**Kick-off: bench gantry robot for positioning tests**

Test laboratories ask us for a bench machine that moves samples and probes repeatably; many of them still do it by hand. We will build a Cartesian gantry robot from enclosed linear modules. It has a fixed bridge, a travelling table, a cross axis and a vertical axis. Plan for 60 machines a year.

**Work**
- Strokes: table 400 mm, cross 550 mm, vertical 300 mm.
- Speeds: table and cross 200 mm/s, vertical 150 mm/s.
- Payload: 70 kg on the table, 10 kg at the tool.
- Repeatability: 0.02 mm.
- The table normally travels parallel to the bridge, beside the tool, for tests on two parallel motions. The laboratory must also be able to set it square to the bridge without new machine parts. The tool must then reach the whole table, come down to 220 mm above it or lower, and clear work 400 mm tall when raised.

**Fit**
- Fixtures bolt to M6 threads, 10 x 10 on a 30 mm pitch. The table is at least 300 mm square.
- Room on the bench, with everything that moves: 1,100 mm wide, 950 mm deep, 1,400 mm high.
- Mass without load: 60 kg at most.
- The bench takes M8 bolts.
- The control cabinet exists. It supplies 230 V servo drives, and its leads end in female M12 and M8 plugs to IEC 61076-2.

**Safety and surroundings**
- Keep a finger gap of 25 mm between table and uprights.
- The tool must not drop when power fails.
- Dust and fine chips fall on the machine. Guides and drives must be covered, and greased from outside.

**Our shop**
We build linear modules and machines to order. Dedicated tooling is open only to parts shared with our module series. One fitter assembles each machine, with a helper for lifts.

The designer's answer:

**What the brief asks of the structure**

- The table and 70 kg come to less than 80 kg. Stopping from 200 mm/s in 3 mm takes 0.2²/(2 × 0.003) = 6.7 m/s², or about 530 N.
- Ram and payload are about 18.5 kg, or 181 N. They hang off the bridge, so they twist it and bend the uprights.
- The vertical drive can also press on the work, which loads the cross guide far more than the weight does.

**1. Two units, joined only by the bench**

The table unit stands on two feet and the bridge on two bases, each with M8 clearance holes and 6 mm dowel holes. One common base plate would fix the table's direction, but the brief wants two. The bases leave 452 mm between them and the feet are 354 mm long, so the table unit also fits there after a quarter turn.

The ram hangs behind the bridge. In the parallel setting, tall loads pass without meeting it. The price is that the tool then stands 224 mm behind the table's edge. The table is 326 mm square, which leaves 27 mm to the ribs. At 330 mm it would leave a bare 25 mm, and any error in the bench's dowel holes could eat into the finger gap.

**2. Two modules under the table**

With 70 kg at the table's edge, one module would take 687 N × 0.163 m = 112 N m of roll on a 24 mm rail. Its guide bears 206 N m at rest, but tilt would be held over that narrow rail alone. Two modules 190 mm apart turn the roll into vertical forces. Both are driven, so an off-centre load does not drag one side. The rear carriage has no dowels and finds its own place under the table.

**3. Ball screws, with the lead chosen per axis**

A toothed belt loses on stiffness. A 16 mm screw has about 129 mm² of steel at its root. Belt cords of 5 mm² would stretch some 26 times as much.

| Axis | Lead | Motor | Speed at the motor | Rated thrust | Needed |
|---|---|---|---|---|---|
| Table, two drives | 5 mm | 400 W, 1.27 N m | 2,400 rpm | 2 × 1,440 N | about 530 N |
| Cross | 5 mm | 400 W, 1.27 N m | 2,400 rpm | 1,440 N | about 140 N |
| Vertical | 10 mm | 750 W, 2.39 N m | 900 rpm | 1,350 N | 181 N to hold |

Thrust is 2π × torque × 0.9 / lead. The spare torque also has to speed up rotor, coupling and screw.

The cross screw sees up to 4,300 N at peak torque. With a root of about 12.8 mm it buckles near 12 kN over 670 mm. A 12 mm screw with a 10 mm root would buckle near 4.5 kN, which leaves no margin.

The vertical lead is set by the cross guide. Rated thrust acts 117 mm from the rail's balls: 1,350 N × 0.117 m = 158 N m, against 206 N m for the two long blocks. A 5 mm lead would double that and overload them. Peak torque would too, so this drive is limited to rated torque.

**4. The vertical module's body moves**

If the body were fixed and its carriage carried the tool, its lower end would always hang near the work. Here the carriage is bolted to the cross carriage through a 12 mm adapter, and the whole body rises. The tool face travels from 187 to 487 mm above the table. The motor rides along, so its leads need a second drag chain.

A ball screw runs back under load. The weight puts 181 N × 0.010 m / 2π = 0.29 N m on the motor, and a spring-closed brake has to hold it.

**5. The cross module is the beam**

Its channel is an open section, because the carriage must reach the screw through a slot. I make the walls as thick as runners and nut allow, up to 9.4 mm. A closed box beam between it and the uprights would resist twist better, but a 60 mm box would lengthen the ram's lever on the uprights from 136 to 196 mm. I keep the single beam, so its swing stays open.

**6. Ribbed aluminium uprights**

The plates are 12 mm thick, 706 mm high, and 118 and 90 mm wide. Bare plates sharing 24.6 N m would lean over 3 mm at the narrow one: 12,300 × 706² / (2 × 69,000 × 12,960). Two front ribs, 55 mm deep, add 333,000 mm⁴, about 26 times that plate's own value. A rear rib backs the plate up to the cross module.

In steel, uprights, ribs and bases would weigh 36 kg instead of 12 kg and take the machine to about 75 kg.

**7. Strip seals instead of bellows**

Folded bellows need room at both ends of each stroke. A 0.15 mm stainless strip lies on two magnetic tapes and passes through the carriage, so it takes no stroke. A nipple in each carriage wing feeds nut and runners.

**8. Stops**

A switch trips 1 mm past the stroke and the axis stops in about 3 mm. The buffer stands 10 mm past the stroke, or 25 mm on the table axis.

**Leads**

- The cross chain is a 38 mm size and lies at a bend radius of 40.5 mm. Chain cable rated at 6 diameters needs 39 mm for the thickest lead, 6.5 mm, but the links' stops let the chain close to 37.4 mm. Before release it needs a larger radius, or a lead of 6.2 mm at most.
- Chain links and clips open, so leads go in with their plugs on.
- Eighteen male inlets sit on four plates. Z's power inlet is coded differently.

**Making**

- Table, feet, bases, uprights, ribs, adapter, end blocks and coupling housings: 6061-T6, milled. At 60 a year this needs no tooling of its own.
- Channels, side covers and carriages: 6063-T6 extrusions, shared with the module series. Rail seats and datum edges are milled afterwards.
- Chain tray, socket plates and end caps: 5052-H32, laser-cut and bent. Chain brackets: S355, laser-cut, bent and zinc-plated.
- Strip skids and deflectors: acetal, milled. Bearing retainers: 6061-T6, turned.
- Bought: servo motors, couplings, ground C5 screws with nuts, MGW12 guides, bearings, chains, switches and connectors.

**Assembly**

1. Fit slot nuts, switches, dowels and rail to the channel.
2. Slide on the runners, screw the carriage to them, then fit ball screw and side covers.
3. Fit the fixed bearing, coupling housing and locknut.
4. Run the carriage to the fixed bearing, where the nut centres itself, and tighten the nut's screws through the open tail.
5. Fit tail block, coupling, motor, lid and strip.
6. Dowel the table modules to their feet, home them together, and screw the table on.
7. Build the uprights, then add the cross module, the vertical module, chains and leads.

This takes one fitter, with the helper for lifts: even the whole machine would be 51 / 2 = 25.5 kg each.

For service, the coupling's clamp screws are reached under its lid. The vertical module's brake holds the ram only through this coupling, so there the ram has to stand on a block before they are loosened. Running the table to one end uncovers the bench bolts at the other.

**Check against the brief**

| Target | Verdict |
|---|---|
| Strokes 400, 550, 300 mm | Met |
| Speeds 200, 200, 150 mm/s | Met: at most 2,400 of the motors' 3,000 rpm, and the cross screw whirls only near 4,800 rpm; stopping distance to be tested |
| 70 kg and 10 kg | Met on thrust and static guide load: with 70 kg at a corner, 933 N / 2 + 112 N m / 0.062 m = 2.3 kN of 8.2 kN on the worst table block; 181 N × 0.117 m = 21 N m of 206 N m on the cross guide; life to be worked out and tested |
| Repeatability 0.02 mm | Not shown: the cross screw grows 0.63 m × 11.5 µm/m = 7 µm per kelvin; this and the nuts' play to be worked out, then tested |
| Table turned, whole table reached | Met: strokes of 400 and 550 mm span its 326 mm; the bench needs a second set of holes |
| Tool at 220 mm or lower; 400 mm work clears | Met: 187 and 487 mm |
| M6 grid; table 300 mm square | Met: 10 x 10 threads, 326 mm |
| Width 1,100 mm | Met: 985 mm with the chain's loop fully out |
| Depth 950 mm | Met: 740 mm parallel, 823 mm turned |
| Height 1,400 mm | Met: 1,260 mm with the ram up |
| 60 kg | Met by estimate, about 51 kg; to be weighed |
| M8 bench bolts | Met: 9 mm holes |
| 230 V, M12 and M8 plugs | Met: 230 V motors, male M12 and M8 inlets |
| Finger gap 25 mm | Met: 27 mm parallel, which leaves 2 mm for errors in the bench's dowel holes; 76 mm turned |
| No drop at power failure | Brake fitted; its torque to be checked against 0.29 N m, and the drop before it closes to be tested |
| Covered, greased from outside | Met; dust-tightness to be tested |

**Weak spots**

- Picking up 10 kg at mid-span with the ram down may swing the tool 0.16 to 0.34 mm, an estimate still to be tested. It should repeat from cycle to cycle, but path accuracy is not 0.02 mm. If 0.02 mm must hold between empty and loaded, which is still to be asked, the beam needs a closed section, and the give of uprights and guides has to be worked out with it.
- The cross guide has only 1.3 times the static roll it needs at rated vertical thrust. If the guide's maker asks for more, the drive's torque limit must come down.
- The cross rail's 18 screws have 0.5 mm of room. The channel's holes use 0.1 mm, so the rail's supplier must hold its own within 0.4 mm.
- Squareness between the two units depends on the bench's dowel holes, so their drawing needs a tolerance.

design.py (build123d, millimetres) builds the pieces and their assembly, and ends with product, the parts list, where each made piece names the folder of its shop programs. Its other words: bodies: what moves as one, the first standing still; joins: how the copies of a body hold; joints: a tree, each at 0 in the pose drawn; loops: pins that close a linkage; couples: gears, screws, belts and cables; cables: drawn only; order: each copy with the way it comes from, and how far; show: about six seconds of the product at work; stands: false if it is held, hung or bolted down; mounted: what a wall, door or bench holds; limp: a chain's hinge; bends: pressed aside as the other moves; carries: the load of its use; yearly: how many are made in a year; spec: the ratings, loads, sizes and flows of such a product; drives: what moves each axis; tools: tool points with their payload; unit: two parts of one bought reducer or screw; tolerances: datums, sizes and fits that matter, by piece. Part 1 of 3:

FILE: design.py
"""Fixed-bridge Cartesian robot: a table on two ball-screw modules, a cross module on two columns, and a vertical module."""

import math
from collections import defaultdict
from itertools import accumulate
from types import SimpleNamespace

from build123d import *


# ---------------------------------------------------------------- screws and holes
PITCH = {3: 0.5, 4: 0.7, 5: 0.8, 6: 1.0}
CLEARANCE = {3: 3.4, 4: 4.5, 5: 5.5, 6: 6.6}
COUNTERBORE = {3: 6, 4: 7.5, 5: 9.5, 6: 11}
CAP_HEAD = {3: (5.5, 2.5), 4: (7, 3), 5: (8.5, 4), 6: (10, 5)}  # ISO 4762: head, key
BUTTON_HEAD = {3: (5.7, 1.65, 2), 4: (7.6, 2.2, 2.5), 5: (9.5, 2.75, 3)}  # ISO 7380: head, height, key
SUNK_HEAD = 6.72  # ISO 10642 M3
LEAD_IN, EDGE, PILOT_PLAY, GROOVE_PLAY, SHEET_ROUND = 0.5, 0.3, 0.04, 0.2, 3
BENCH_HOLE = 9  # for M8 bench bolts
BENCH_DOWEL = 6  # H7, for the dowels that square table unit and bridge on the bench
DOWEL, DOWEL_LENGTH, DOWEL_DEPTH, DOWEL_PRESS, DOWEL_SLIP = 4, 12, 6, 3.98, 4.02
REAM_STOCK, REAM_SHORT, DOWEL_HOLE = 0.2, 1.5, 7.5

# ---------------------------------------------------------------- the module
# Its frame: x from the channel's drive end toward the tail, z from its underside toward the carriage.
HEIGHT, AXIS = 68, 42  # the covers' top, and the screw's height
FLOOR, FLOOR_RAW, DATUM_TOP = 7, 7.5, 9.6  # the rail seat is milled into the extruded floor
SEAT_WIDTH = 24.6
SLOT_INSET, SLOT_MOUTH, SLOT_WIDTH, SLOT_LIP, SLOT_TOP = 8, 5.5, 8.4, 2, 6.6  # T-slots for M5 slot nuts
# The cross module's channel is the bridge's beam. Against twist its walls are as thick as runners and nut allow: (thickness, height) from the top down
WALL_TOP = 61.7
WALL = [(9.4, WALL_TOP), (9.4, 57), (5, 49), (5, 35), (7.4, 29), (7.4, 17.2), (9.4, 17.2), (9.4, DATUM_TOP)]
TEE_INSET, TEE_NECK, TEE_HEAD, TEE_LOW, TEE_TOP = 5.5, 3, 5.4, WALL_TOP + 1.7, WALL_TOP + 3.2  # the rib that a cover slides onto
PORT_INSET, PORT_LOW, PORT_HIGH, PORT_DEPTH = 6, 11.5, 58, 12  # M4 threads in the channel's ends
END_DOWEL_INSET, END_DOWEL_Z = 15.5, 4  # these dowels put the screw's bearings in line with the rail
COVER_LIP, COVER_REACH, COVER_LEG, COVER_ROUND, COVER_GAP = 3.5, 19.5, 10.5, 4, 0.3
TAPE_INSET, TAPE_WIDTH, TAPE_THICK = 15.5, 4, 1.5
STRIP, STRIP_INSET = 0.15, 13
STRIP_RISE, STRIP_RAMP, RAMP_RADIUS, RAMP_ANGLE = 6.5, 28, 30, 26  # where the carriage lifts it
END = 20  # thickness of bearing block and tail block
CAP_LENGTH, CAP_SHEET, CAP_FOOT, CAP_SCREW_Z, CAP_TAP = END - 0.4, 2.5, 0.5, (6.5, 52.5), 6.5
END_SINK, CAP_PLAY = 4.5, 0.15

RAIL_WIDTH, RAIL_HEIGHT, RAIL_PITCH, RAIL_SINK, RAIL_GAP = 24, 8.5, 40, 4.5, 1  # MGW12 wide rail
RAIL_POSITION = 0.1  # the zone for each thread under the long cross rail; of its screws' 0.5 of room, 0.4 is left for the rail's own holes
RUNNER_WIDTH, RUNNER_LOW, RUNNER_TOP, RUNNER_ACROSS, RUNNER_GAP, OIL_HOLE = 40, 3.4, FLOOR + 14, 28, 1.5, (1.2, 2.8)  # MGW12 blocks
MGW12H = SimpleNamespace(name="MGW12H", length=60.4, steel=45.6, holes=28, grams=103)  # each bears 103 N m of roll at rest; the ram and its load put 11 on it
MGW12C = SimpleNamespace(name="MGW12C", length=46.1, steel=31.3, holes=15, grams=71)
SCREW, SCREW_KEY = 16, 5  # a hexagon socket in its tail holds the screw against the locknut
NUT_BODY, NUT_FLANGE, NUT_FLATS, NUT_FLANGE_THICK, BOLT_CIRCLE = 28, 48, 40, 10, 38  # DIN 69051 nut
NUT_BORE = 28.4  # the nut floats in the carriage until it is set in line with the fixed bearing
FIXED_BEARING, TAIL_BEARING = (12, 28, 8), (10, 26, 8)  # 7001 and 6000
FIXED_SEAT, SHOULDER_BORE = 17, 24
TAIL_SHOULDER, TAIL_FLOAT, TAIL_JOURNAL, TAIL_FIT, CIRCLIP_GROOVE = 4, 0.5, 10.5, 0.01, (9.6, 1.1)  # m5 journal, DIN 471 groove
RETAINER, RETAINER_FLANGE, RETAINER_BOSS, RETAINER_HEIGHT, RETAINER_RELIEF = 47, 4, 30, 9.5, (23, 1)
BEARING_SINK, RETAINER_GAP = FIXED_SEAT - 2 * FIXED_BEARING[2], 0.5  # the flange stands off, so that the screws bear on the rings
RETAINER_SPIGOT = BEARING_SINK + RETAINER_GAP
SPACER, SPACER_BORE, SPACER_LENGTH, LOCKNUT_LENGTH = 16.5, 12.1, 7.5, 8
COUPLING_SEAT, COUPLING_START, SCREW_END = 10, 34, 47
# A switch trips 1 past the stroke, the buffer stands 10 past it (25 on X) and gives 6 before anything hard meets. From 200 mm/s an axis stops in 3.
BUFFER, BUFFER_BORE, BUFFER_LENGTH, BUFFER_SEAT, BUFFER_SINK = 26, 18, 10, 26.1, 1  # 95 Shore A
BAY, BAY_WALL, SPIGOT, SPIGOT_BORE, PILOT_DEPTH, MOTOR_TAP = 48, 4, 2, 19, 4, 12
HOUSING_FOOT, HOUSING_TOP, HOUSING_BEVEL = 3, AXIS + BAY / 2 + 4.5, (13, 5)
LID_WIDTH, LID_THICK, LID_BEVEL, LID_SCREW_INSET = 34, 3.5, 2.5, 5
WINDOW_WIDTH, WINDOW_INSET, WINDOW_ROUND = 19, 8.5, 3.5
PLUG_LENGTH = 4.5

WING_LOW, WING_LEDGE, DECK, TOP = HEIGHT + 1, HEIGHT + 5, HEIGHT + 5.5, HEIGHT + 12  # the carriage above the covers
WING, MOUNT_INSET, WINDOW_FLOOR, WEB_OVER = 11, 6.5, 66, 3
SCREW_WAY, RUNNER_SEAT, NUT_CLEAR, NUT_TAP, DOWEL_X = 17.4, 2.5, 7.5, 18, 8
HEEL, HEEL_LOW, HEEL_TOP = 2, RUNNER_TOP - 3, RUNNER_TOP + 4  # the carriage's datum edge, which lies against both runners
# Grease goes from a nipple in either wing down a duct: into the chamber at the nut's inner end, and on between the runners. The duct passes a cross-hole brush
NIPPLE, NIPPLE_Z, NIPPLE_TAP, DUCT, DUCT_Y, CHAMBER, CHAMBER_END = 3, (WING_LOW + DECK) / 2, 5, 6, 5, 20, -4
SKID_LENGTH, SKID_WIDTH, SKID_THICK, SKID_TAP, SKID_SINK, RUB_BEVEL = 12, 9.8, 4, 5.5, 0.4, 0.8
SHIELD_Z, SHIELD_THICK, SHIELD_GROOVE = TOP - 3, 1, 1.3
DEFLECTOR_LENGTH, DEFLECTOR_TOP, NOSE, NOSE_LOW = 14, TOP - 0.5, 3, HEIGHT + 0.4
SWITCH_Z, SWITCH_MOUTH, SWITCH_SLOT, SWITCH_LIP, SWITCH_DEEP = 24.5, 5.3, 6.6, 1.2, 5.2  # the switches are set in a slot in the far side
SWITCH_LENGTH, SWITCH_SIDE, SWITCH_CAM, SWITCH_EYE, SWITCH_SCREW, OVERRUN = 24, 5, 6.2, 9, -7, 1
MAGNET, MAGNET_Z, MAGNET_HOLES, MAGNET_TAP = (20, 3, 10), 26.5, 10, 6.5  # trips the switches through the wall
OUTLET_LENGTH, OUTLET_HEIGHT, OUTLET_PITCH = 20, 10, 11.5
TIE_SCREWS, TIE_SINK, TIE_SPOT, TIE_TAP = (62, 40), 8, 9, 12  # in the rear cap of the large motor

# Servo faces: 60 flange with a 50 pilot on a 70 circle, 80 flange with a 70 pilot on a 90 circle.
SERVO_400 = SimpleNamespace(side=60, pilot=50, circle=70, screw=5, flange=7, case=63, brake=0, cap=22, shaft=14, shaft_length=30, outlet=48, leads=2, crown=(2.5, 3))
SERVO_750 = SimpleNamespace(side=80, pilot=70, circle=90, screw=6, flange=10, case=76, brake=32, cap=22, shaft=19, shaft_length=35, outlet=60, leads=3, crown=(13, 10))

# half: half of the module's width; seat: half of the carriage's mounting face; body: half of its length inside, where buffer and nut bear; nut: the length of the nut's body, which screens the runner screws' wells from the grease
NARROW = SimpleNamespace(half=30, seat=47.5, body=49, nut=40, mounts=(30, 43), clamp=16.5, housing=62, flange=8, coupling=(34, 34), servo=SERVO_400, runner=MGW12H, prefix="")
WIDE = SimpleNamespace(half=38, seat=33.5, body=35, nut=32, mounts=(27,), clamp=21, housing=70, flange=10, coupling=(40, 40), servo=SERVO_750, runner=MGW12C, prefix="Z ")  # the vertical module is a size wider

# at: the carriage's middle, from the drive end; first: the same at the start of the stroke
X = SimpleNamespace(name="X", size=NARROW, length=586, stroke=400, lead=5, first=93, at=222)
Y = SimpleNamespace(name="Y", size=NARROW, length=706, stroke=550, lead=5, first=78, at=294)
Z = SimpleNamespace(name="Z", size=WIDE, length=428, stroke=300, lead=10, first=64, at=189)  # the longer lead matches the larger motor's thrust to bearings and cross guide
TOOL_HOLES, TOOL_TAP, TOOL_DOWEL, TOOL_DOWEL_DEPTH, TOOL_PILOT = (44, 24), 12, 5, 8, 2.5  # tool face: four M5, two dowel holes H7, and the mouth of the 26 H7 bore

# ---------------------------------------------------------------- table unit
X_SPACING = 190
FOOT_WIDTH, FOOT_LENGTH, FOOT_THICK, FOOT_X = 120, 354, 10, (-153, 260)
FOOT_BOLT_X, FOOT_BOLT_Y, FOOT_SCREW_X = (25, 47), 163, 40
FOOT_DOWEL = (-45, 50)
TABLE, TABLE_THICK, GRID, GRID_PITCH, TABLE_SINK = 326, 15, 10, 30, 7
PIN_HOLE, PIN_HOLE_PAIR, PIN_HOLE_PLACES = 4, 9, ((60, -42), (30, 42))  # pairs of small holes between the grid's

# ---------------------------------------------------------------- bridge
PLATE, PLATE_SINK = 12, 5.5
COLUMN_Y, BRIDGE_Z = 257, 688  # the columns' back face, the cross screw's height
LEFT = SimpleNamespace(name="Left", x=-337, width=118, ribs=35, head=29, cabled=False)
RIGHT = SimpleNamespace(name="Right", x=245, width=90, ribs=27, head=18, cabled=True)
COLUMN_HEIGHT = BRIDGE_Z + NARROW.half - PLATE
BASE_MARGIN, BASE_FRONT, BASE_BACK, BASE_BOLT_INSET, BASE_SINK = 13, 77, 110, 11, 6.5
BASE_DOWEL = (25, 90)
RIB_DEPTH, RIB_HEIGHT, RIB_BEVEL = 55, 578, (20, 28)  # the table passes the ribs with a gap of 27: a finger gap of 25, and 2 for errors in the bench's dowel holes
ROW_FIRST, ROW_PITCH, ROW_COUNT, RIB_TAP = 84, 128, 4, 12
SPINE_HEIGHT, SPINE_FOOT, SPINE_TOP, SPINE_TAPER = 644, 60, 28, (170, 610)  # the rear rib backs the column up to the cross module, and leaves the tool 70 of room
SPINE_SCREW, SPINE_TAP = 625, 8.3
SPARE_NUTS = [(-266, 1), (188, 1), (188, -1)]  # x and slot of the cross module's spare nuts, each kept by a screw
LOCK_WASHER = (4.4, 9, 2.2)  # bore, outside and height of the wedge-locking pair under each of these screws
RIB_FOOT_SCREWS, SPINE_FOOT_SCREWS, FOOT_TAP = (18, 45), (18, 48), 13
ADAPTER_HALF, ADAPTER_LOW, ADAPTER_SADDLE, EAR_IN, EAR_OUT, EAR_TOP, SHOULDERS = 82, -47, 28, 39, 61, 68, (34, 27)
SHOULDER_SCREWS, SHOULDER_TAP = (70, 78), 9
Z_DROP = 12  # the vertical carriage's middle lies so far under the cross screw

# ---------------------------------------------------------------- drag chain and wiring
LINK_PITCH, LINK_HEIGHT, LINK_WIDTH, LINK_INSIDE, LINK_BAR, LINK_PIN = 31, 23, 38, 25.6, 2.5, 7
LINK_SKIN, STOP_PIN, STOP_RADIUS, STOP_HEIGHT = 0.8, 3, 7.5, 1.5  # blind eyes, and the stop between two links
CHAIN_Y, CHAIN_Z, CHAIN_FIXED_X, CHAIN_MOVING_X = 222, BRIDGE_Z + 1, 132, -102
CHAIN_END, CHAIN_END_SCREW, CHAIN_END_HOLES = 35, 26, 15
COMB_TOOTH, COMB_PITCH = (5, 4), 8  # the leads are tied to these teeth at both ends of a chain
# radius: as the chain lies; stop: the angle that a link allows; reach: how far the end with eyes lies past the end with pins
Y_CHAIN = SimpleNamespace(prefix="", ends=("fixed", "moving"), links=25, radius=40.5, stop=49, reach=CHAIN_MOVING_X - CHAIN_FIXED_X)
Z_CHAIN = SimpleNamespace(prefix="Z ", ends=("ram", "carriage"), links=11, radius=52.5, stop=36, reach=25)  # it hangs behind the ram
Z_CHAIN_X, ARM_Z, ARM_HEIGHT, ARM_WEB, ARM_TIP, ARM_SCREW_X, ARM_SCREWS, ARM_CLIP = -18, BRIDGE_Z + 10, 24, -50, -2, -72, 12, 90  # its bracket on the adapter
PAD_WIDTH, PAD_THICK, PAD_MARGIN, PAD_SCREWS = 72, 6, 8, 21  # its plate on the ram
TRAY_X, TRAY_SHEET, TRAY_REACH, TRAY_LEG, TRAY_SCREWS, TRAY_PITCH = (-274, 176), 2, 57, 19, 4, 130
BRACKET_SHEET, BRACKET_X, BRACKET_STEP, BRACKET_STEP_Y, BRACKET_END = 4, (-88, -40), 20, 262, 2
RISER_LENGTH = 18
SOCKET_SHEET, SOCKET_FLANGE, SOCKET_LEG, SOCKET_SCREW_PITCH, SOCKET_PLAY = 2, 34, 34, 22, 0.3
M12 = SimpleNamespace(d=12, flange=16, front=14, hood=22, flats=16, nut=3, name="Socket nut")  # IEC 61076-2 connectors
M8 = SimpleNamespace(d=8, flange=10, front=11, hood=16, flats=10, nut=2.5, name="Small socket nut")
SOCKETS = {"Power socket": (M12, 4), "Z power socket": (M12, 5), "Encoder socket": (M12, 8), "Switch socket": (M8, 3), "Brake socket": (M8, 4), "Tool lead socket": (M8, 6)}
SOCKET_Z, SOCKET_ROWS = 17, (12.5, 26.5)
PANEL = SimpleNamespace(name="Socket plate", width=63, sockets=[("Power socket", 21, SOCKET_Z), ("Encoder socket", -1, SOCKET_Z), *[("Switch socket", -22, z) for z in SOCKET_ROWS]])
Z_PANEL = SimpleNamespace(name="Z socket plate", width=74, sockets=[("Z power socket", 26, SOCKET_Z), ("Encoder socket", 3, SOCKET_Z), *[("Switch socket", -30, z) for z in SOCKET_ROWS],
                                                                    ("Brake socket", -16, SOCKET_ROWS[0]), ("Tool lead socket", -16, SOCKET_ROWS[1])])
SOCKET_SCREW_LINE, EARTH_BEHIND, LUG_THICK, LUG_REACH, LUG_BARREL = 15, 12, 0.8, 12, 3.6
SOCKET_FOOT_X, SOCKET_FOOT_Y, SOCKET_SPINE, SOCKET_SPINE_Z = 34, (-32, 32), 38, (105, 137)
CLIP_BORE, CLIP_WALL, CLIP_WIDTH, CLIP_TAB, CLIP_SCREW = 16, 2, 10, 22, 16.5
CLIP_SPINE, CLIP_Z, CLIP_STAGGER, CLIP_RAM, CLIP_TOOL, TOOL_SOCKET = 14, (290, 440), 14, 60, 360, 40

# ---------------------------------------------------------------- places that follow from the sizes
BRIDGE_X = RIGHT.x + RIGHT.width / 2  # the cross module's drive end
Z_X = BRIDGE_X - Y.at
ADAPTER_Y = COLUMN_Y + TOP + PLATE  # the adapter's back face
TABLE_Z = FOOT_THICK + TOP
TRAY_TOP = CHAIN_Z - LINK_HEIGHT / 2
BRACKET_Z = BRIDGE_Z + SHOULDERS[0]
RISER_Z = BRACKET_Z + BRACKET_STEP + BRACKET_SHEET
RISER_HEIGHT = CHAIN_Z + 2 * Y_CHAIN.radius - LINK_HEIGHT / 2 - RISER_Z
RISER_X = CHAIN_MOVING_X + CHAIN_END_SCREW
RAM_TOP, RAM_BACK = BRIDGE_Z - Z_DROP + Z.at, ADAPTER_Y + TOP  # the vertical channel's drive end and underside
Z_CHAIN_Z = ARM_Z - CHAIN_END_SCREW - Z_CHAIN.reach
ARM_LENGTH = TOP + PAD_THICK + 2 * Z_CHAIN.radius
X.supports, Y.supports, Z.supports = [x + X.at for x in FOOT_X], [BRIDGE_X - c.x for c in (LEFT, RIGHT)], []  # a dowel locates the channel on each
ROW = [ROW_FIRST + k * ROW_PITCH for k in range(ROW_COUNT)]
BOLT_OFFSET = BOLT_CIRCLE / 2 * math.cos(math.radians(45))
RAMP_RUN = STRIP_RISE / math.tan(math.radians(RAMP_ANGLE))

PX, NX, PY, NY, PZ, NZ = (1, 0, 0), (-1, 0, 0), (0, 1, 0), (0, -1, 0), (0, 0, 1), (0, 0, -1)
BOTH = (-1, 1)
STANDING = (Align.CENTER, Align.CENTER, Align.MIN)


# ================================================================ sketch and hole features
def trace(corners):
    """The lines and arcs (start, end, radius) round corners (u, v) or (u, v, radius); a positive radius turns left."""
    turns = []
    for before, (u, v, *r), after in zip([corners[-1], *corners], corners, [*corners[1:], corners[0]]):
        a, b = math.atan2(v - before[1], u - before[0]), math.atan2(after[1] - v, after[0] - u)
        turn = (b - a + math.pi) % math.tau - math.pi
        radius = r[0] if r else 0
        back = radius * math.tan(abs(turn) / 2)
        turns.append(((u - back * math.cos(a), v - back * math.sin(a)), (u + back * math.cos(b), v + back * math.sin(b)), math.copysign(radius, turn)))
    path = []
    for turn, following in zip(turns, [*turns[1:], turns[0]]):
        path += [turn, (turn[1], following[0], 0)]
    return [step for step in path if math.dist(step[0], step[1]) > 1e-6]


def outline(corners):
    with BuildLine(mode=Mode.PRIVATE) as rim:
        for start, end, radius in trace(corners):
            RadiusArc(start, end, -radius) if radius else Line(start, end)
    return Face(Wire(rim.edges()))


def mirrored(half):
    return [*half, *[(-u, *rest) for u, *rest in reversed(half)]]


def rectangle(u0, u1, v0, v1, radius=0):
    return [(u0, v0, radius), (u1, v0, radius), (u1, v1, radius), (u0, v1, radius)]


def holes(mouths, into, d, depth, lead_in=0):
    with Locations(*[Plane(mouth, z_dir=into) for mouth in mouths]):
        Cylinder(d / 2, depth, align=STANDING, mode=Mode.SUBTRACT)
        if lead_in:
            Cone(d / 2 + lead_in, d / 2, lead_in, align=STANDING, mode=Mode.SUBTRACT)


def tapped(mouths, into, size, depth):
    """A blind thread, drilled two pitches deeper."""
    holes(mouths, into, size - PITCH[size], depth + 2 * PITCH[size])
    holes(mouths, into, size, depth)


def counterbored(mouths, into, size, through, sink):
    holes(mouths, into, CLEARANCE[size], through)
    holes(mouths, into, COUNTERBORE[size], sink)


def reamed(mouths, into, d, depth):
    """A blind dowel hole, drilled a little deeper."""
    holes(mouths, into, round(d - REAM_STOCK, 1), depth + REAM_SHORT)
    holes(mouths, into, d, depth)


def pointed(mouths, into, d, depth, angle=118):
    """A blind hole that ends in its drill's point."""
    holes(mouths, into, d, depth)
    with Locations(*[Plane(mouth, z_dir=into).offset(depth) for mouth in mouths]):
        Cone(d / 2, 0, d / 2 / math.tan(math.radians(angle / 2)), align=STANDING, mode=Mode.SUBTRACT)


def countersunk(mouths, into, through, below=0):
    holes(mouths, into, CLEARANCE[3], through, lead_in=(SUNK_HEAD - CLEARANCE[3]) / 2 + below)


def turned(profile, mode=Mode.ADD):
    """Revolves corners (radius, z) about z."""
    revolve(Plane.XZ * outline(profile), Axis.Z, mode=mode)


# ================================================================ sections and hole patterns of the module
def tee_rib(middle, play=0):
    """From its outer foot round to its inner one."""
    half = [(TEE_NECK / 2 + play, WALL_TOP), (TEE_NECK / 2 + play, TEE_LOW - play), (TEE_HEAD / 2 + play, TEE_LOW - play, 0.4), (TEE_HEAD / 2 + play, TEE_TOP + play, 0.4)]
    return [(middle + u, *rest) for u, *rest in mirrored(half)]


def channel_section(s, raw=False):
    w, r, slot = s.half, 0.4, s.half - SLOT_INSET
    foot = [(slot - SLOT_MOUTH / 2, 0, r), (slot - SLOT_MOUTH / 2, SLOT_LIP, r), (slot - SLOT_WIDTH / 2, SLOT_LIP), (slot - SLOT_WIDTH / 2, SLOT_TOP, r),
            (slot + SLOT_WIDTH / 2, SLOT_TOP, r), (slot + SLOT_WIDTH / 2, SLOT_LIP), (slot + SLOT_MOUTH / 2, SLOT_LIP, r), (slot + SLOT_MOUTH / 2, 0, r), (w, 0, 1)]
    lips = [(SWITCH_MOUTH / 2, 0, r), (SWITCH_MOUTH / 2, SWITCH_LIP), (SWITCH_SLOT / 2, SWITCH_LIP), (SWITCH_SLOT / 2, SWITCH_DEEP, r)]
    switch_slot = [(w - deep, SWITCH_Z - z, *rest) for z, deep, *rest in mirrored(lips)]
    wall = [(w, WALL_TOP, r), *tee_rib(w - TEE_INSET), *[(w - thick, z, r) for thick, z in WALL]]
    stock = FLOOR_RAW - FLOOR if raw else 0
    seat = rectangle(stock - RAIL_WIDTH / 2, SEAT_WIDTH - RAIL_WIDTH / 2 - stock, FLOOR + stock, DATUM_TOP)
    near = [(-u, *rest) for u, *rest in reversed(foot + wall)]
    return [*foot, *switch_slot, *wall, seat[2], seat[1], seat[0], seat[3], *near]


def cover_section():
    """From the module's side face; the lip points to -y. Its groove slides onto the channel's rib, and the end blocks shut it in."""
    r, lip, groove = 0.4, HEIGHT - COVER_LIP, TAPE_WIDTH / 2 + GROOVE_PLAY
    return [(0, WALL_TOP, r), (0, HEIGHT, COVER_ROUND), (groove - TAPE_INSET, HEIGHT, r), (groove - TAPE_INSET, HEIGHT - TAPE_THICK),
            (-groove - TAPE_INSET, HEIGHT - TAPE_THICK), (-groove - TAPE_INSET, HEIGHT, r), (-COVER_REACH, HEIGHT, r), (-COVER_REACH, lip, r),
            (-COVER_LEG, lip, 1), (-COVER_LEG, WALL_TOP, r), *reversed(tee_rib(-TEE_INSET, GROOVE_PLAY))]


def body_half(s):
    return s.half - 12


def strip_way(s):
    """Half of the gap between the carriage's wings."""
    return s.half - 1 - WING


def hump(s):
    """Half of the length over which the strip lies at its full height."""
    return s.seat + DEFLECTOR_LENGTH - STRIP_RAMP


def carriage_section(s, stock=0):
    neck, body, way, wing, datum = s.half - COVER_REACH - 1, body_half(s), strip_way(s), s.half - 1, RUNNER_WIDTH / 2
    top = mirrored([(body, AXIS + 18, 1), (neck, AXIS + 18, 0.4), (neck, WING_LOW, 0.8), (wing, WING_LOW, 0.5), (wing, TOP + stock), (way, TOP + stock), (way, SHIELD_Z + SHIELD_GROOVE),
                    (way + SHIELD_GROOVE, SHIELD_Z + SHIELD_GROOVE), (way + SHIELD_GROOVE, SHIELD_Z), (way, SHIELD_Z), (way, DECK, 0.4)])
    heel = [(-body, HEEL_TOP, 0.8), (-datum - HEEL, HEEL_TOP, 0.8), (-datum - HEEL, HEEL_LOW)] if body < datum else [(-body, HEEL_LOW)]
    return [*top, *heel, (stock - datum, HEEL_LOW), (stock - datum, RUNNER_TOP - stock), (body, RUNNER_TOP - stock)]


def skid_seat_end(s):
    return hump(s) - SKID_LENGTH - WINDOW_ROUND


def end_half(s):
    return s.half + 1 - CAP_SHEET


def cap_inside(s):
    return end_half(s) + CAP_PLAY


def end_section(s):
    return mirrored([(end_half(s), 0, 0.5), (end_half(s), HEIGHT, CAP_SHEET)])


def housing_section(s):
    w = s.servo.side / 2 - 1
    return mirrored([(w - HOUSING_BEVEL[0], HOUSING_FOOT), (w, HOUSING_FOOT + HOUSING_BEVEL[1]), (w, HOUSING_TOP, 1.5)])


def flange_section(s):
    w = s.servo.side / 2
    return rectangle(-w, w, HOUSING_FOOT - 1, AXIS + w, 2)


def lid_length(s):
    return s.housing - s.flange - 2


def lid_middle(s):
    return -(s.housing - s.flange) / 2


def window(s):
    reach = lid_length(s) / 2 - WINDOW_INSET
    return rectangle(lid_middle(s) - reach, lid_middle(s) + reach, -WINDOW_WIDTH / 2, WINDOW_WIDTH / 2, WINDOW_ROUND)


def strip_outline(m):
    """Narrow tongues at both ends pass between the end caps' screws."""
    wide, tongue, tip = m.size.half - STRIP_INSET, m.size.clamp - 3.5, END - 1
    half = [(-tip, tongue, 2), (4 - tip / 2, tongue, 1), (-1, wide, 1), (m.length + 1, wide, 1), (m.length - 4 + tip / 2, tongue, 1), (m.length + tip, tongue, 2)]
    return [*[(x, -y, r) for x, y, r in half], *reversed(half)]


def rail_holes(m, z):
    count = int((m.length - 2 * RAIL_GAP - 12) / RAIL_PITCH) + 1
    return [(m.length / 2 + (k - (count - 1) / 2) * RAIL_PITCH, 0, z) for k in range(count)]


def port_holes(s, x):
    return [(x, side * (s.half - PORT_INSET), z) for z in (PORT_LOW, PORT_HIGH) for side in BOTH]


def end_dowel_holes(s, x):
    return [(x, side * (s.half - END_DOWEL_INSET), END_DOWEL_Z) for side in BOTH]


def support_holes(m, z):
    return [(x, 0, z) for x in m.supports]


def bolt_holes(x, offset=BOLT_OFFSET):
    return [(x, a * offset, AXIS + b * offset) for a in BOTH for b in BOTH]


def motor_offset(servo):
    return servo.circle / 2 * math.cos(math.radians(45))


def clamp_holes(s, x, z):
    return [(x, side * s.clamp, z) for side in BOTH]


def cap_side_holes(x, y):
    return [(x, y, z) for z in CAP_SCREW_Z]


def switch_places(m):
    """The switches' middles. The magnet's edge comes over an eye just past each end of the stroke, and on Y and Z covers it up to the buffer."""
    beyond = MAGNET[0] / 2 + OVERRUN
    return m.first - beyond - SWITCH_EYE, m.first + m.stroke + beyond - SWITCH_EYE


def runner_places(s):
    return [side * (s.runner.length + RUNNER_GAP) / 2 for side in BOTH]


def runner_holes(s, z):
    return [(x + a * s.runner.holes / 2, b * RUNNER_ACROSS / 2, z) for x in runner_places(s) for a in BOTH for b in BOTH]


def mount_holes(s, z, pairs):
    return [(a * x, b * (s.half - MOUNT_INSET), z) for x in pairs for a in BOTH for b in BOTH]


def dowel_holes(s, z):
    return [(side * DOWEL_X, side * (s.half - MOUNT_INSET), z) for side in BOTH]


def skid_holes(s, z):
    return [(side * (hump(s) - SKID_LENGTH / 2), 0, z) for side in BOTH]


def deflector_holes(s, middles, z):
    return [(x, side * (s.half - MOUNT_INSET), z) for x in middles for side in BOTH]


def deflector_middles(s):
    return [side * (s.seat + DEFLECTOR_LENGTH / 2) for side in BOTH]


def magnet_holes(y):
    return [(side * MAGNET_HOLES / 2, y, MAGNET_Z) for side in BOTH]


def nipple_hole(s, side):
    return [(0, side * (s.half - 1), NIPPLE_Z)]


def duct_holes():
    return [(0, side * DUCT_Y, RUNNER_TOP) for side in BOTH]


def lid_holes(s, middle, z):
    return [(middle + side * (lid_length(s) / 2 - LID_SCREW_INSET), 0, z) for side in BOTH]


def tool_dowel_holes():
    return [(END, side * TOOL_HOLES[0] / 2, AXIS) for side in BOTH]


def tool_holes():
    return [(END, a * TOOL_HOLES[0] / 2, AXIS + b * TOOL_HOLES[1] / 2) for a in BOTH for b in BOTH]


# ================================================================ made pieces of the module
def make_channel(m):
    s = m.size
    with BuildPart() as channel:
        with BuildSketch(Plane.YZ):
            add(outline(channel_section(s)))
        extrude(amount=m.length)
        holes(rail_holes(m, FLOOR), NZ, 4, FLOOR)
        if m.supports:
            holes(support_holes(m, FLOOR), NZ, DOWEL_PRESS, FLOOR)
        for x, into in ((0, PX), (m.length, NX)):
            tapped(port_holes(s, x), into, 4, PORT_DEPTH)
            pointed(end_dowel_holes(s, x), into, DOWEL_PRESS, DOWEL_HOLE)
    return channel.part


def make_side_cover(m):
    with BuildPart() as cover:
        with BuildSketch(Plane.YZ.offset(COVER_GAP)):
            add(outline(cover_section()))
        extrude(amount=m.length - 2 * COVER_GAP)
    return cover.part


def make_strip(m):
    """Spring strip, flat when free. It is drawn as it lies: the carriage lifts it off the magnets in a wave."""
    def skin(lift):
        foot, crest = hump(m.size) + (STRIP_RAMP + RAMP_RUN) / 2, hump(m.size) + (STRIP_RAMP - RAMP_RUN) / 2
        low, high, bend = lift, STRIP_RISE + lift, STRIP / 2 - lift
        slip = bend * math.tan(math.radians(RAMP_ANGLE / 2))
        return [(-END, low), (m.at - foot + slip, low, RAMP_RADIUS + bend), (m.at - crest + slip, high, RAMP_RADIUS - bend),
                (m.at + crest - slip, high, RAMP_RADIUS - bend), (m.at + foot - slip, low, RAMP_RADIUS + bend), (m.length + END, low)]

    with BuildPart() as strip:
        with BuildSketch(Plane.XZ):
            add(outline([*skin(0), *reversed(skin(STRIP))]))
        extrude(amount=m.size.half, both=True)
        with BuildSketch(Plane.XY.offset(-1)):
            add(outline(strip_outline(m)))
        extrude(amount=STRIP_RISE + 2, mode=Mode.INTERSECT)
    return strip.part


def make_carriage(s):
    reach, web, groove, skid = s.seat + DEFLECTOR_LENGTH, hump(s) + WEB_OVER, SKID_WIDTH / 2 + GROOVE_PLAY, HEIGHT + STRIP_RISE - SKID_THICK
    with BuildPart() as carriage:
        with BuildSketch(Plane.YZ):
            add(outline(carriage_section(s)))
        extrude(amount=reach, both=True)
        with BuildSketch(Plane.XZ):  # the body is cut back for nut and buffers, the wings are stepped for the deflectors
            add(outline(rectangle(s.body, reach + 1, 0, WING_LOW)))
            add(outline(rectangle(s.seat, reach + 1, WING_LEDGE, TOP + 1)))
            mirror(about=Plane.YZ)
        extrude(amount=s.half, both=True, mode=Mode.SUBTRACT)
        with BuildSketch(Plane.XY.offset(WINDOW_FLOOR)):  # the strip rises through these windows
            add(outline(rectangle(web, reach + 10, -strip_way(s), strip_way(s), WINDOW_ROUND)))
            mirror(about=Plane.YZ)
        extrude(amount=TOP - WINDOW_FLOOR, mode=Mode.SUBTRACT)
        with BuildSketch(Plane.XY.offset(skid)):  # seats of the skids
            add(outline(rectangle(skid_seat_end(s), reach, -groove, groove, WINDOW_ROUND)))
            mirror(about=Plane.YZ)
        extrude(amount=TOP - skid, mode=Mode.SUBTRACT)
        holes([(s.body, 0, AXIS)], NX, SCREW_WAY, 2 * s.body)
        holes([(s.body, 0, AXIS)], NX, CHAMBER, s.body - CHAMBER_END)
        holes([(s.body, 0, AXIS)], NX, NUT_BORE, s.nut + 1, LEAD_IN)
        tapped(bolt_holes(s.body), NX, 5, NUT_TAP)
        holes(bolt_holes(s.body), NX, CLEARANCE[5], NUT_CLEAR)
        counterbored(runner_holes(s, DECK), NZ, 3, DECK - RUNNER_TOP, DECK - RUNNER_TOP - RUNNER_SEAT)
        holes(mount_holes(s, TOP, s.mounts), NZ, 5, TOP - WING_LOW)
        holes(dowel_holes(s, TOP), NZ, DOWEL_PRESS, TOP - WING_LOW)
        holes(deflector_holes(s, deflector_middles(s), WING_LEDGE), NZ, 3, WING_LEDGE - WING_LOW)
        tapped(skid_holes(s, skid), NZ, 3, SKID_TAP)
        tapped(magnet_holes(body_half(s)), NY, 3, MAGNET_TAP)
        pointed(duct_holes(), PZ, DUCT, NIPPLE_Z - RUNNER_TOP, 140)
        for side in BOTH:
            pointed(nipple_hole(s, side), (0, -side, 0), NIPPLE - PITCH[NIPPLE], s.half - 1 - DUCT_Y)
            holes(nipple_hole(s, side), (0, -side, 0), NIPPLE, NIPPLE_TAP)
    return carriage.part


def make_skid():
    with BuildPart() as skid:
        Box(SKID_LENGTH, SKID_WIDTH, SKID_THICK, align=STANDING)
        chamfer(skid.edges().group_by(Axis.Z)[-1], RUB_BEVEL)
        countersunk([(0, 0, SKID_THICK)], NZ, SKID_THICK, SKID_SINK)  # the head stays clear of the strip
    return skid.part


def shield_outline(s):
    return rectangle(EDGE - s.seat, s.seat - EDGE, -strip_way(s) - 1, strip_way(s) + 1, 1)


def make_shield(s):
    """Slides into the carriage over the strip; the deflectors shut it in."""
    with BuildPart() as shield:
        with BuildSketch():
            add(outline(shield_outline(s)))
        extrude(amount=SHIELD_THICK)
    return shield.part


def deflector_outline(s):
    return rectangle(-DEFLECTOR_LENGTH / 2, DEFLECTOR_LENGTH / 2, 1 - s.half, s.half - 1, 1)


def nose_outline(s):
    return rectangle(DEFLECTOR_LENGTH / 2 - NOSE, DEFLECTOR_LENGTH / 2, 0.2 - strip_way(s), strip_way(s) - 0.2)


def make_deflector(s):
    """Its nose presses the strip back onto the magnets."""
    with BuildPart() as deflector:
        with BuildSketch(Plane.XY.offset(WING_LEDGE)):
            add(outline(deflector_outline(s)))
        extrude(amount=DEFLECTOR_TOP - WING_LEDGE)
        with BuildSketch(Plane.XY.offset(NOSE_LOW)):
            add(outline(nose_outline(s)))
        extrude(amount=WING_LEDGE - NOSE_LOW)
        chamfer(deflector.edges().group_by(Axis.Z)[0], RUB_BEVEL)
        countersunk(deflector_holes(s, [0], DEFLECTOR_TOP), NZ, DEFLECTOR_TOP - WING_LEDGE)
    return deflector.part


def angle_section(foot, leg, sheet):
    """An angle with its heel at the origin, bent at a radius of one thickness."""
    return [(0, 0, 2 * sheet), (foot, 0), (foot, sheet), (sheet, sheet, sheet), (sheet, leg), (0, leg)]


def round_tips(angle):
    fillet([*angle.edges().filter_by(Axis.Z).group_by(Axis.Y)[-1], *angle.edges().filter_by(Axis.Y).group_by(Axis.Z)[-1]], SHEET_ROUND)


def cap_threads(s, x):
    tapped(clamp_holes(s, x, HEIGHT), NZ, 3, CAP_TAP)
    tapped(cap_side_holes(x, end_half(s)), NY, 3, CAP_TAP)
    tapped(cap_side_holes(x, -end_half(s)), PY, 3, CAP_TAP)


def make_bearing_block(s):
    with BuildPart() as block:
        with BuildSketch(Plane.YZ):
            add(outline(end_section(s)))
        extrude(amount=-END)
        holes([(-END, 0, AXIS)], PX, SHOULDER_BORE, END, LEAD_IN)
        holes([(0, 0, AXIS)], NX, FIXED_BEARING[1], FIXED_SEAT, LEAD_IN)
        holes(bolt_holes(0), NX, 4, END)
        counterbored(port_holes(s, -END), PX, 4, END, END_SINK)
        holes(end_dowel_holes(s, 0), NX, DOWEL_SLIP, END)
        cap_threads(s, -END / 2)
    return block.part


def make_tail_block(s):
    with BuildPart() as block:
        with BuildSketch(Plane.YZ):
            add(outline(end_section(s)))
        extrude(amount=END)
        holes([(END, 0, AXIS)], NX, TAIL_BEARING[1], END - TAIL_SHOULDER, LEAD_IN)
        holes([(0, 0, AXIS)], PX, BUFFER_BORE, END)
        holes([(0, 0, AXIS)], PX, BUFFER_SEAT, BUFFER_SINK)
        counterbored(port_holes(s, END), NX, 4, END, END_SINK)
        holes(end_dowel_holes(s, 0), PX, DOWEL_SLIP, END)
        cap_threads(s, END / 2)
        if s is WIDE:
            tapped(tool_holes(), NX, 5, TOOL_TAP)
            reamed(tool_dowel_holes(), NX, TOOL_DOWEL, TOOL_DOWEL_DEPTH)
    return block.part


def make_end_cap(s):
    """Wraps an end block and clamps the strip's tongue onto it."""
    inside, under = cap_inside(s), HEIGHT + STRIP
    with BuildPart() as cap:
        with BuildSketch(Plane.YZ):
            add(outline(mirrored([(inside, under, CAP_SHEET), (inside, CAP_FOOT), (inside + CAP_SHEET, CAP_FOOT), (inside + CAP_SHEET, under + CAP_SHEET, 2 * CAP_SHEET)])))
        extrude(amount=CAP_LENGTH / 2, both=True)
        countersunk(clamp_holes(s, 0, under + CAP_SHEET), NZ, CAP_SHEET)
        countersunk(cap_side_holes(0, inside + CAP_SHEET), NY, CAP_SHEET)
        countersunk(cap_side_holes(0, -inside - CAP_SHEET), PY, CAP_SHEET)
    return cap.part


def make_coupling_housing(s):
    face = -s.housing
    with BuildPart() as housing:
        with BuildSketch(Plane.YZ):
            add(outline(housing_section(s)))
        extrude(amount=s.flange - s.housing)
        with BuildSketch(Plane.YZ.offset(face)):
            add(outline(flange_section(s)))
        extrude(amount=s.flange)
        with BuildSketch(Plane.YZ):  # the spigot centres it in the bearing block
            with Locations((0, AXIS)):
                Circle((SHOULDER_BORE - PILOT_PLAY) / 2)
        extrude(amount=SPIGOT)
        chamfer(housing.edges().group_by(Axis.X)[-1], LEAD_IN)
        holes([(face, 0, AXIS)], PX, SPIGOT_BORE, s.housing + SPIGOT)
        holes([(face, 0, AXIS)], PX, BAY, s.housing - BAY_WALL)
        holes([(face, 0, AXIS)], PX, s.servo.pilot, PILOT_DEPTH, LEAD_IN)
        tapped(bolt_holes(face, motor_offset(s.servo)), PX, s.servo.screw, MOTOR_TAP)
        holes(bolt_holes(0), NX, CLEARANCE[4], BAY_WALL)
        with BuildSketch(Plane.XY.offset(HOUSING_TOP)):  # the key reaches the coupling through this window
            add(outline(window(s)))
        extrude(amount=-10, mode=Mode.SUBTRACT)
        holes(lid_holes(s, lid_middle(s), HOUSING_TOP), NZ, 3, 8)
    return housing.part


def make_lid(s):
    run = LID_BEVEL / math.tan(math.radians(30))
    with BuildPart() as lid:
        with BuildSketch(Plane.YZ):
            add(outline(mirrored([(LID_WIDTH / 2, 0), (LID_WIDTH / 2, LID_THICK - LID_BEVEL), (LID_WIDTH / 2 - run, LID_THICK)])))
        extrude(amount=lid_length(s) / 2, both=True)
        countersunk(lid_holes(s, 0, LID_THICK), NZ, LID_THICK)
    return lid.part


def make_retainer():
    """Its spigot clamps the outer rings of the bearing pair; its boss seats a buffer; a runner passes under its flat."""
    spigot, c = (FIXED_BEARING[1] - PILOT_PLAY) / 2, EDGE
    relief, deep = RETAINER_RELIEF
    with BuildPart() as retainer:
        turned([(relief / 2, -RETAINER_SPIGOT), (spigot - c, -RETAINER_SPIGOT), (spigot, c - RETAINER_SPIGOT), (spigot, 0), (RETAINER / 2, 0),
                (RETAINER / 2, RETAINER_FLANGE), (RETAINER_BOSS / 2, RETAINER_FLANGE), (RETAINER_BOSS / 2, RETAINER_HEIGHT), (BUFFER_SEAT / 2, RETAINER_HEIGHT),
                (BUFFER_SEAT / 2, RETAINER_HEIGHT - BUFFER_SINK), (BUFFER_BORE / 2, RETAINER_HEIGHT - BUFFER_SINK), (BUFFER_BORE / 2, deep), (relief / 2, deep)])
        Box(2 * RETAINER, NUT_FLATS, 4 * RETAINER_HEIGHT, mode=Mode.INTERSECT)
        with PolarLocations(BOLT_CIRCLE / 2, 4, start_angle=45):
            Hole(CLEARANCE[4] / 2)
    return retainer.part


def make_spacer():
    with BuildPart() as spacer:
        Cylinder(SPACER / 2, SPACER_LENGTH, align=STANDING)
        Hole(SPACER_BORE / 2)
        chamfer(spacer.edges().filter_by(GeomType.CIRCLE), EDGE)
    return spacer.part


def make_buffer():
    with BuildPart() as buffer:
        Cylinder(BUFFER / 2, BUFFER_LENGTH, align=STANDING)
        Hole(BUFFER_BORE / 2)
    return buffer.part


# ================================================================ made pieces of the frame; plates lie flat, on z = 0
def slot_lines():
    return [side * (NARROW.half - SLOT_INSET) for side in BOTH]


def foot_outline():
    return rectangle(-FOOT_WIDTH / 2, FOOT_WIDTH / 2, -FOOT_LENGTH / 2, FOOT_LENGTH / 2, 2)


def foot_bench_holes(z):
    return [(a * x, b * FOOT_BOLT_Y, z) for b in BOTH for a in BOTH for x in FOOT_BOLT_X]


def foot_screw_holes(z, modules=BOTH):
    return [(a * FOOT_SCREW_X, b * X_SPACING / 2 + slot, z) for b in modules for slot in slot_lines() for a in BOTH]


def foot_dowel_holes(z):
    """Reamed in one set-up, they hold the two modules parallel."""
    return [(0, side * X_SPACING / 2, z) for side in BOTH]


def foot_bench_dowels(z):
    return [(FOOT_DOWEL[0], side * FOOT_DOWEL[1], z) for side in BOTH]


def socket_screws():
    """From the middle of a socket plate's screw line: two that hold it, and its earth screw."""
    return [(-SOCKET_SCREW_PITCH / 2, 0), (SOCKET_SCREW_PITCH / 2, 0), (SOCKET_SCREW_PITCH / 2, EARTH_BEHIND)]


def foot_socket_holes(z):
    return [(SOCKET_FOOT_X - v, y + u, z) for y in SOCKET_FOOT_Y for u, v in socket_screws()]


def make_foot():
    with BuildPart() as foot:
        with BuildSketch():
            add(outline(foot_outline()))
        extrude(amount=FOOT_THICK)
        holes(foot_bench_holes(0), PZ, BENCH_HOLE, FOOT_THICK)
        counterbored(foot_screw_holes(0), PZ, 5, FOOT_THICK, PLATE_SINK)
        holes(foot_socket_holes(0), PZ, 4, FOOT_THICK)
        holes(foot_dowel_holes(0), PZ, DOWEL_SLIP, FOOT_THICK)
        holes(foot_bench_dowels(0), PZ, BENCH_DOWEL, FOOT_THICK)
    return foot.part


def table_outline():
    return rectangle(-TABLE / 2, TABLE / 2, -TABLE / 2, TABLE / 2, 3)


def table_screw_holes(z):
    return [(x, y + side * X_SPACING / 2, z) for side in BOTH for x, y, _ in mount_holes(NARROW, 0, NARROW.mounts[:1])]


def table_dowel_holes(z):
    """Over the front carriage only: the rear one finds its own place."""
    return [(x, y - X_SPACING / 2, z) for x, y, _ in dowel_holes(NARROW, 0)]


def table_pin_holes(z):
    return [(a * x + b * PIN_HOLE_PAIR / 2, y, z) for x, y in PIN_HOLE_PLACES for a in BOTH for b in BOTH]


def make_table():
    with BuildPart() as table:
        with BuildSketch():
            add(outline(table_outline()))
            with GridLocations(GRID_PITCH, GRID_PITCH, GRID, GRID):  # M6
                Circle(3, mode=Mode.SUBTRACT)
        extrude(amount=TABLE_THICK)
        counterbored(table_screw_holes(TABLE_THICK), NZ, 5, TABLE_THICK, TABLE_SINK)
        holes(table_dowel_holes(0), PZ, DOWEL_SLIP, TABLE_THICK)
        holes(table_pin_holes(0), PZ, PIN_HOLE, TABLE_THICK)
    return table.part


def column_outline(c):
    return rectangle(-c.width / 2, c.width / 2, 0, COLUMN_HEIGHT)


def column_head_holes(c, z):
    return [(side * c.head, BRIDGE_Z - PLATE + slot, z) for slot in slot_lines() for side in BOTH]


def column_row_holes(z):
    return [(0, y, z) for y in ROW]


def column_rib_holes(c, z, sides=BOTH):
    return [(side * c.ribs, y + ROW_PITCH / 4, z) for side in sides for y in ROW]


def column_foot_holes(c):
    return [(side * (c.width / 2 - 10), 0, PLATE / 2) for side in BOTH]


def column_dowel_hole():
    """It levels the cross module."""
    return [(0, BRIDGE_Z - PLATE, 0)]


def make_column(c):
    """Its front is the face z = PLATE."""
    with BuildPart() as column:
        with BuildSketch():
            add(outline(column_outline(c)))
        extrude(amount=PLATE)
        counterbored(column_head_holes(c, PLATE) + column_row_holes(PLATE), NZ, 5, PLATE, PLATE_SINK)
        counterbored(column_rib_holes(c, 0), PZ, 5, PLATE, PLATE_SINK)
        tapped(column_foot_holes(c), PY, 6, FOOT_TAP)
        tapped([(0, SPINE_SCREW, 0)], PZ, 5, SPINE_TAP)
        pointed(column_dowel_hole(), PZ, DOWEL_SLIP, DOWEL_HOLE)
    return column.part


def rib_outline():
    return [(0, 0), (RIB_DEPTH, 0), (RIB_DEPTH, RIB_HEIGHT - RIB_BEVEL[1]), (RIB_DEPTH - RIB_BEVEL[0], RIB_HEIGHT), (0, RIB_HEIGHT)]


def rib_edge_holes():
    return [(0, y, PLATE / 2) for _, y, _ in column_rib_holes(LEFT, 0, [1])]


def rib_foot_holes(places):
    return [(x, 0, PLATE / 2) for x in places]


def make_front_rib():
    with BuildPart() as rib:
        with BuildSketch():
            add(outline(rib_outline()))
        extrude(amount=PLATE)
        tapped(rib_edge_holes(), PX, 5, RIB_TAP)
        tapped(rib_foot_holes(RIB_FOOT_SCREWS), PY, 6, FOOT_TAP)
    return rib.part


def spine_outline():
    return [(0, 0), (SPINE_FOOT, 0), (SPINE_FOOT, SPINE_TAPER[0]), (SPINE_TOP, SPINE_TAPER[1], 20), (SPINE_TOP, SPINE_HEIGHT, 3), (0, SPINE_HEIGHT)]


def spine_edge_holes():
    return [(0, y, PLATE / 2) for y in ROW]


def spine_side_holes(z):
    sockets = [(SOCKET_SPINE - side * u, y + v, z) for y, side in zip(SOCKET_SPINE_Z, BOTH) for u, v in socket_screws()]
    return sockets + [(CLIP_SPINE + CLIP_SCREW, y + k * CLIP_STAGGER, z) for y in CLIP_Z for k in (0, 1)]


def make_rear_rib():
    with BuildPart() as rib:
        with BuildSketch():
            add(outline(spine_outline()))
        extrude(amount=PLATE)
        tapped(spine_edge_holes(), PX, 5, RIB_TAP)
        tapped(rib_foot_holes(SPINE_FOOT_SCREWS), PY, 6, FOOT_TAP)
        holes(spine_side_holes(0), PZ, 4, PLATE)
        holes([(0, SPINE_SCREW, PLATE / 2)], PX, CLEARANCE[5], SPINE_TOP)
    return rib.part


def base_outline(c):
    return rectangle(-c.width / 2 - BASE_MARGIN, c.width / 2 + BASE_MARGIN, -BASE_FRONT, BASE_BACK, 2)


def base_bench_holes(c, z):
    return [(side * (c.width / 2 + BASE_MARGIN - BASE_BOLT_INSET), y, z) for y in (BASE_BOLT_INSET + 10 - BASE_FRONT, BASE_BACK - BASE_BOLT_INSET - 10) for side in BOTH]


def base_bench_dowels(z):
    return [(side * BASE_DOWEL[0], BASE_DOWEL[1], z) for side in BOTH]


def base_screw_holes(c, z):
    ribs = [(side * c.ribs, -PLATE - x, z) for side in BOTH for x in RIB_FOOT_SCREWS]
    return ribs + [(x, -PLATE / 2, z) for x, _, _ in column_foot_holes(c)] + [(0, y, z) for y in SPINE_FOOT_SCREWS]


def make_base(c):
    """y = 0 lies under the column's back face."""
    with BuildPart() as base:
        with BuildSketch():
            add(outline(base_outline(c)))
        extrude(amount=PLATE)
        holes(base_bench_holes(c, 0), PZ, BENCH_HOLE, PLATE)
        holes(base_bench_dowels(0), PZ, BENCH_DOWEL, PLATE)
        counterbored(base_screw_holes(c, 0), PZ, 6, PLATE, BASE_SINK)
    return base.part

def adapter_outline():
    r, (left, right) = 3.5, SHOULDERS
    return [(-ADAPTER_HALF, ADAPTER_LOW, 2), (ADAPTER_HALF, ADAPTER_LOW, 2), (ADAPTER_HALF, right, 2), (EAR_OUT, right, r), (EAR_OUT, EAR_TOP, 2), (EAR_IN, EAR_TOP, 1),
            (EAR_IN, ADAPTER_SADDLE, r), (-EAR_IN, ADAPTER_SADDLE, r), (-EAR_IN, EAR_TOP, 1), (-EAR_OUT, EAR_TOP, 2), (-EAR_OUT, left, r), (-ADAPTER_HALF, left, 1)]


def adapter_y_holes(z):
    return mount_holes(NARROW, z, NARROW.mounts[1:])


def adapter_z_holes(z):
    return [(y, x - Z_DROP, z) for x, y, _ in mount_holes(WIDE, z, WIDE.mounts)]


def adapter_dowels(z):
    return [(-x, y, z) for x, y, _ in dowel_holes(NARROW, z)] + [(y, -x - Z_DROP, z) for x, y, _ in dowel_holes(WIDE, z)]


def adapter_arm_holes(z):
    return [(ARM_SCREW_X, ARM_Z - BRIDGE_Z + side * ARM_SCREWS / 2, z) for side in BOTH]


def adapter_shoulder_holes():
    return [(-x, SHOULDERS[0], PLATE / 2) for x in SHOULDER_SCREWS]


def make_adapter():
    """Joins the cross carriage (at z = PLATE) and the vertical carriage (at z = 0), face to face."""
    with BuildPart() as adapter:
        with BuildSketch():
            add(outline(adapter_outline()))
        extrude(amount=PLATE)
        counterbored(adapter_y_holes(0), PZ, 5, PLATE, PLATE_SINK)
        counterbored(adapter_z_holes(PLATE), NZ, 5, PLATE, PLATE_SINK)
        holes(adapter_dowels(0), PZ, DOWEL_SLIP, PLATE)
        holes(adapter_arm_holes(0), PZ, 4, PLATE)
        tapped(adapter_shoulder_holes(), NY, 4, SHOULDER_TAP)
    return adapter.part


def tray_slot_holes(y):
    """In the tray's frame: the heel is the origin, y runs out along the shelf and z down the leg."""
    return [((k - (TRAY_SCREWS - 1) / 2) * TRAY_PITCH, y, TRAY_TOP - BRIDGE_Z - slot_lines()[0]) for k in range(TRAY_SCREWS)]


def tray_chain_holes(z):
    return [(CHAIN_FIXED_X + CHAIN_END_SCREW - sum(TRAY_X) / 2, COLUMN_Y - CHAIN_Y + side * CHAIN_END_HOLES / 2, z) for side in BOTH]


def make_tray():
    with BuildPart() as tray:
        with BuildSketch(Plane.YZ):
            add(outline(angle_section(TRAY_REACH, TRAY_LEG, TRAY_SHEET)))
        extrude(amount=(TRAY_X[1] - TRAY_X[0]) / 2, both=True)
        round_tips(tray)
        holes(tray_slot_holes(0), PY, CLEARANCE[5], TRAY_SHEET)
        holes(tray_chain_holes(0), PZ, CLEARANCE[4], TRAY_SHEET)
    return tray.part


def bracket_outline(front):
    """In the bracket's frame: the origin lies on the adapter's shoulder, at its back face. The notch clears the ear."""
    (left, right), notch, near = BRACKET_X, -EAR_OUT - 3.5, -PLATE - 2
    return [(left, front, 2), (right, front, 2), (right, near, 2), (notch, near, 1.5), (notch, BRACKET_END, 2), (left, BRACKET_END, 2)]


def bracket_shoulder_holes(z):
    return [(-x, -PLATE / 2, z) for x in SHOULDER_SCREWS]


def bracket_riser_holes(z):
    return [(RISER_X - Z_X, CHAIN_Y - ADAPTER_Y + side * CHAIN_END_HOLES / 2, z) for side in BOTH]


def make_bracket():
    """Carries the chain's moving end in front of the bridge."""
    t, step, web = BRACKET_SHEET, BRACKET_STEP, BRACKET_STEP_Y - ADAPTER_Y
    front, back = CHAIN_Y - LINK_WIDTH / 2 - ADAPTER_Y, BRACKET_END
    with BuildPart() as bracket:
        with BuildSketch(Plane.YZ):
            add(outline([(front, step), (web, step, t), (web, 0, 2 * t), (back, 0), (back, t), (web + t, t, t), (web + t, step + t, 2 * t), (front, step + t)]))
        extrude(amount=BRACKET_X[0])
        with BuildSketch():
            add(outline(bracket_outline(front)))
        extrude(amount=step + t, mode=Mode.INTERSECT)
        holes([*bracket_shoulder_holes(0), *bracket_riser_holes(step)], PZ, CLEARANCE[4], t)
    return bracket.part


def arm_foot_holes(y):
    """In the frame of the Z chain's bracket: the origin lies on the adapter's back face, at half the bracket's height."""
    return [(ARM_SCREW_X, y, side * ARM_SCREWS / 2) for side in BOTH]


def arm_chain_holes(y):
    return [(Z_CHAIN_X + side * CHAIN_END_HOLES / 2, y, 0) for side in BOTH]


def make_z_bracket():
    """Reaches round the ram, and carries the Z chain's standing end behind it."""
    t = BRACKET_SHEET
    with BuildPart() as bracket:
        with BuildSketch():
            add(outline([(-ADAPTER_HALF, 0), (ARM_WEB, 0, 2 * t), (ARM_WEB, ARM_LENGTH - t, t), (ARM_TIP, ARM_LENGTH - t), (ARM_TIP, ARM_LENGTH),
                         (ARM_WEB - t, ARM_LENGTH, 2 * t), (ARM_WEB - t, t, t), (-ADAPTER_HALF, t)]))
        extrude(amount=ARM_HEIGHT / 2, both=True)
        fillet([edge for k in (0, -1) for edge in bracket.edges().filter_by(Axis.Y).group_by(Axis.X)[k]], SHEET_ROUND)
        holes(arm_foot_holes(0) + arm_chain_holes(ARM_LENGTH - t), PY, CLEARANCE[4], t)
        holes([(ARM_WEB, ARM_CLIP, 0)], NX, CLEARANCE[4], t)
    return bracket.part


def pad_outline():
    """The chain's screws lie on y = 0."""
    return rectangle(-PAD_WIDTH / 2, PAD_WIDTH / 2, -PAD_MARGIN, PAD_SCREWS + PAD_MARGIN, 3)


def pad_chain_holes(z):
    return [(-Z_CHAIN_X + side * CHAIN_END_HOLES / 2, 0, z) for side in BOTH]


def pad_slot_holes(z):
    return [(side * (WIDE.half - SLOT_INSET), PAD_SCREWS, z) for side in BOTH]


def make_z_pad():
    """Spans the ram's two T-slots, and carries the Z chain's moving end."""
    with BuildPart() as pad:
        with BuildSketch():
            add(outline(pad_outline()))
        extrude(amount=PAD_THICK)
        holes(pad_chain_holes(0), PZ, 4, PAD_THICK)
        holes(pad_slot_holes(0), PZ, CLEARANCE[4], PAD_THICK)
    return pad.part


def riser_outline():
    return rectangle(-RISER_LENGTH / 2, RISER_LENGTH / 2, -LINK_WIDTH / 2, LINK_WIDTH / 2, 1)


def chain_end_holes(x, z):
    return [(x, side * CHAIN_END_HOLES / 2, z) for side in BOTH]


def make_riser():
    with BuildPart() as riser:
        with BuildSketch():
            add(outline(riser_outline()))
        extrude(amount=RISER_HEIGHT)
        holes(chain_end_holes(0, 0), PZ, 4, RISER_HEIGHT)
    return riser.part


def socket_holes(panel):
    """(point, diameter)."""
    return [((x, 0, z), SOCKETS[piece][0].d + SOCKET_PLAY) for piece, x, z in panel.sockets]


def socket_plate_holes(z):
    return [(u, SOCKET_SCREW_LINE + v, z) for u, v in socket_screws()]


def make_socket_plate(panel):
    with BuildPart() as plate:
        with BuildSketch(Plane.YZ):
            add(outline(angle_section(SOCKET_FLANGE, SOCKET_LEG, SOCKET_SHEET)))
        extrude(amount=panel.width / 2, both=True)
        round_tips(plate)
        for mouth, d in socket_holes(panel):
            holes([mouth], PY, d, SOCKET_SHEET)
        holes(socket_plate_holes(0), PZ, CLEARANCE[4], SOCKET_SHEET)
    return plate.part


# ================================================================ bought pieces
def key_socket(top, key, depth):
    with BuildSketch(Plane.XY.offset(top)) as socket:
        RegularPolygon(key / 2, 6, major_radius=False)
    extrude(socket.sketch, amount=-depth, mode=Mode.SUBTRACT)


def shank(d, length):
    return [(0, -length), (0.39 * d, -length), (d / 2, 0.11 * d - length)]


def make_cap_screw(d, length):
    head, key = CAP_HEAD[d]
    with BuildPart() as screw:
        turned([*shank(d, length), (d / 2, 0), (head / 2, 0), (head / 2, 0.9 * d), (0.45 * head, d), (0, d)])
        key_socket(d, key, 0.55 * d)
    return screw.part


def make_button_screw(d, length):
    head, height, key = BUTTON_HEAD[d]
    with BuildPart() as screw:
        turned([*shank(d, length), (d / 2, 0), (head / 2, 0), (head / 2, 0.3 * height), (0.3 * head, height), (0, height)])
        key_socket(height, key, 0.6 * height)
    return screw.part
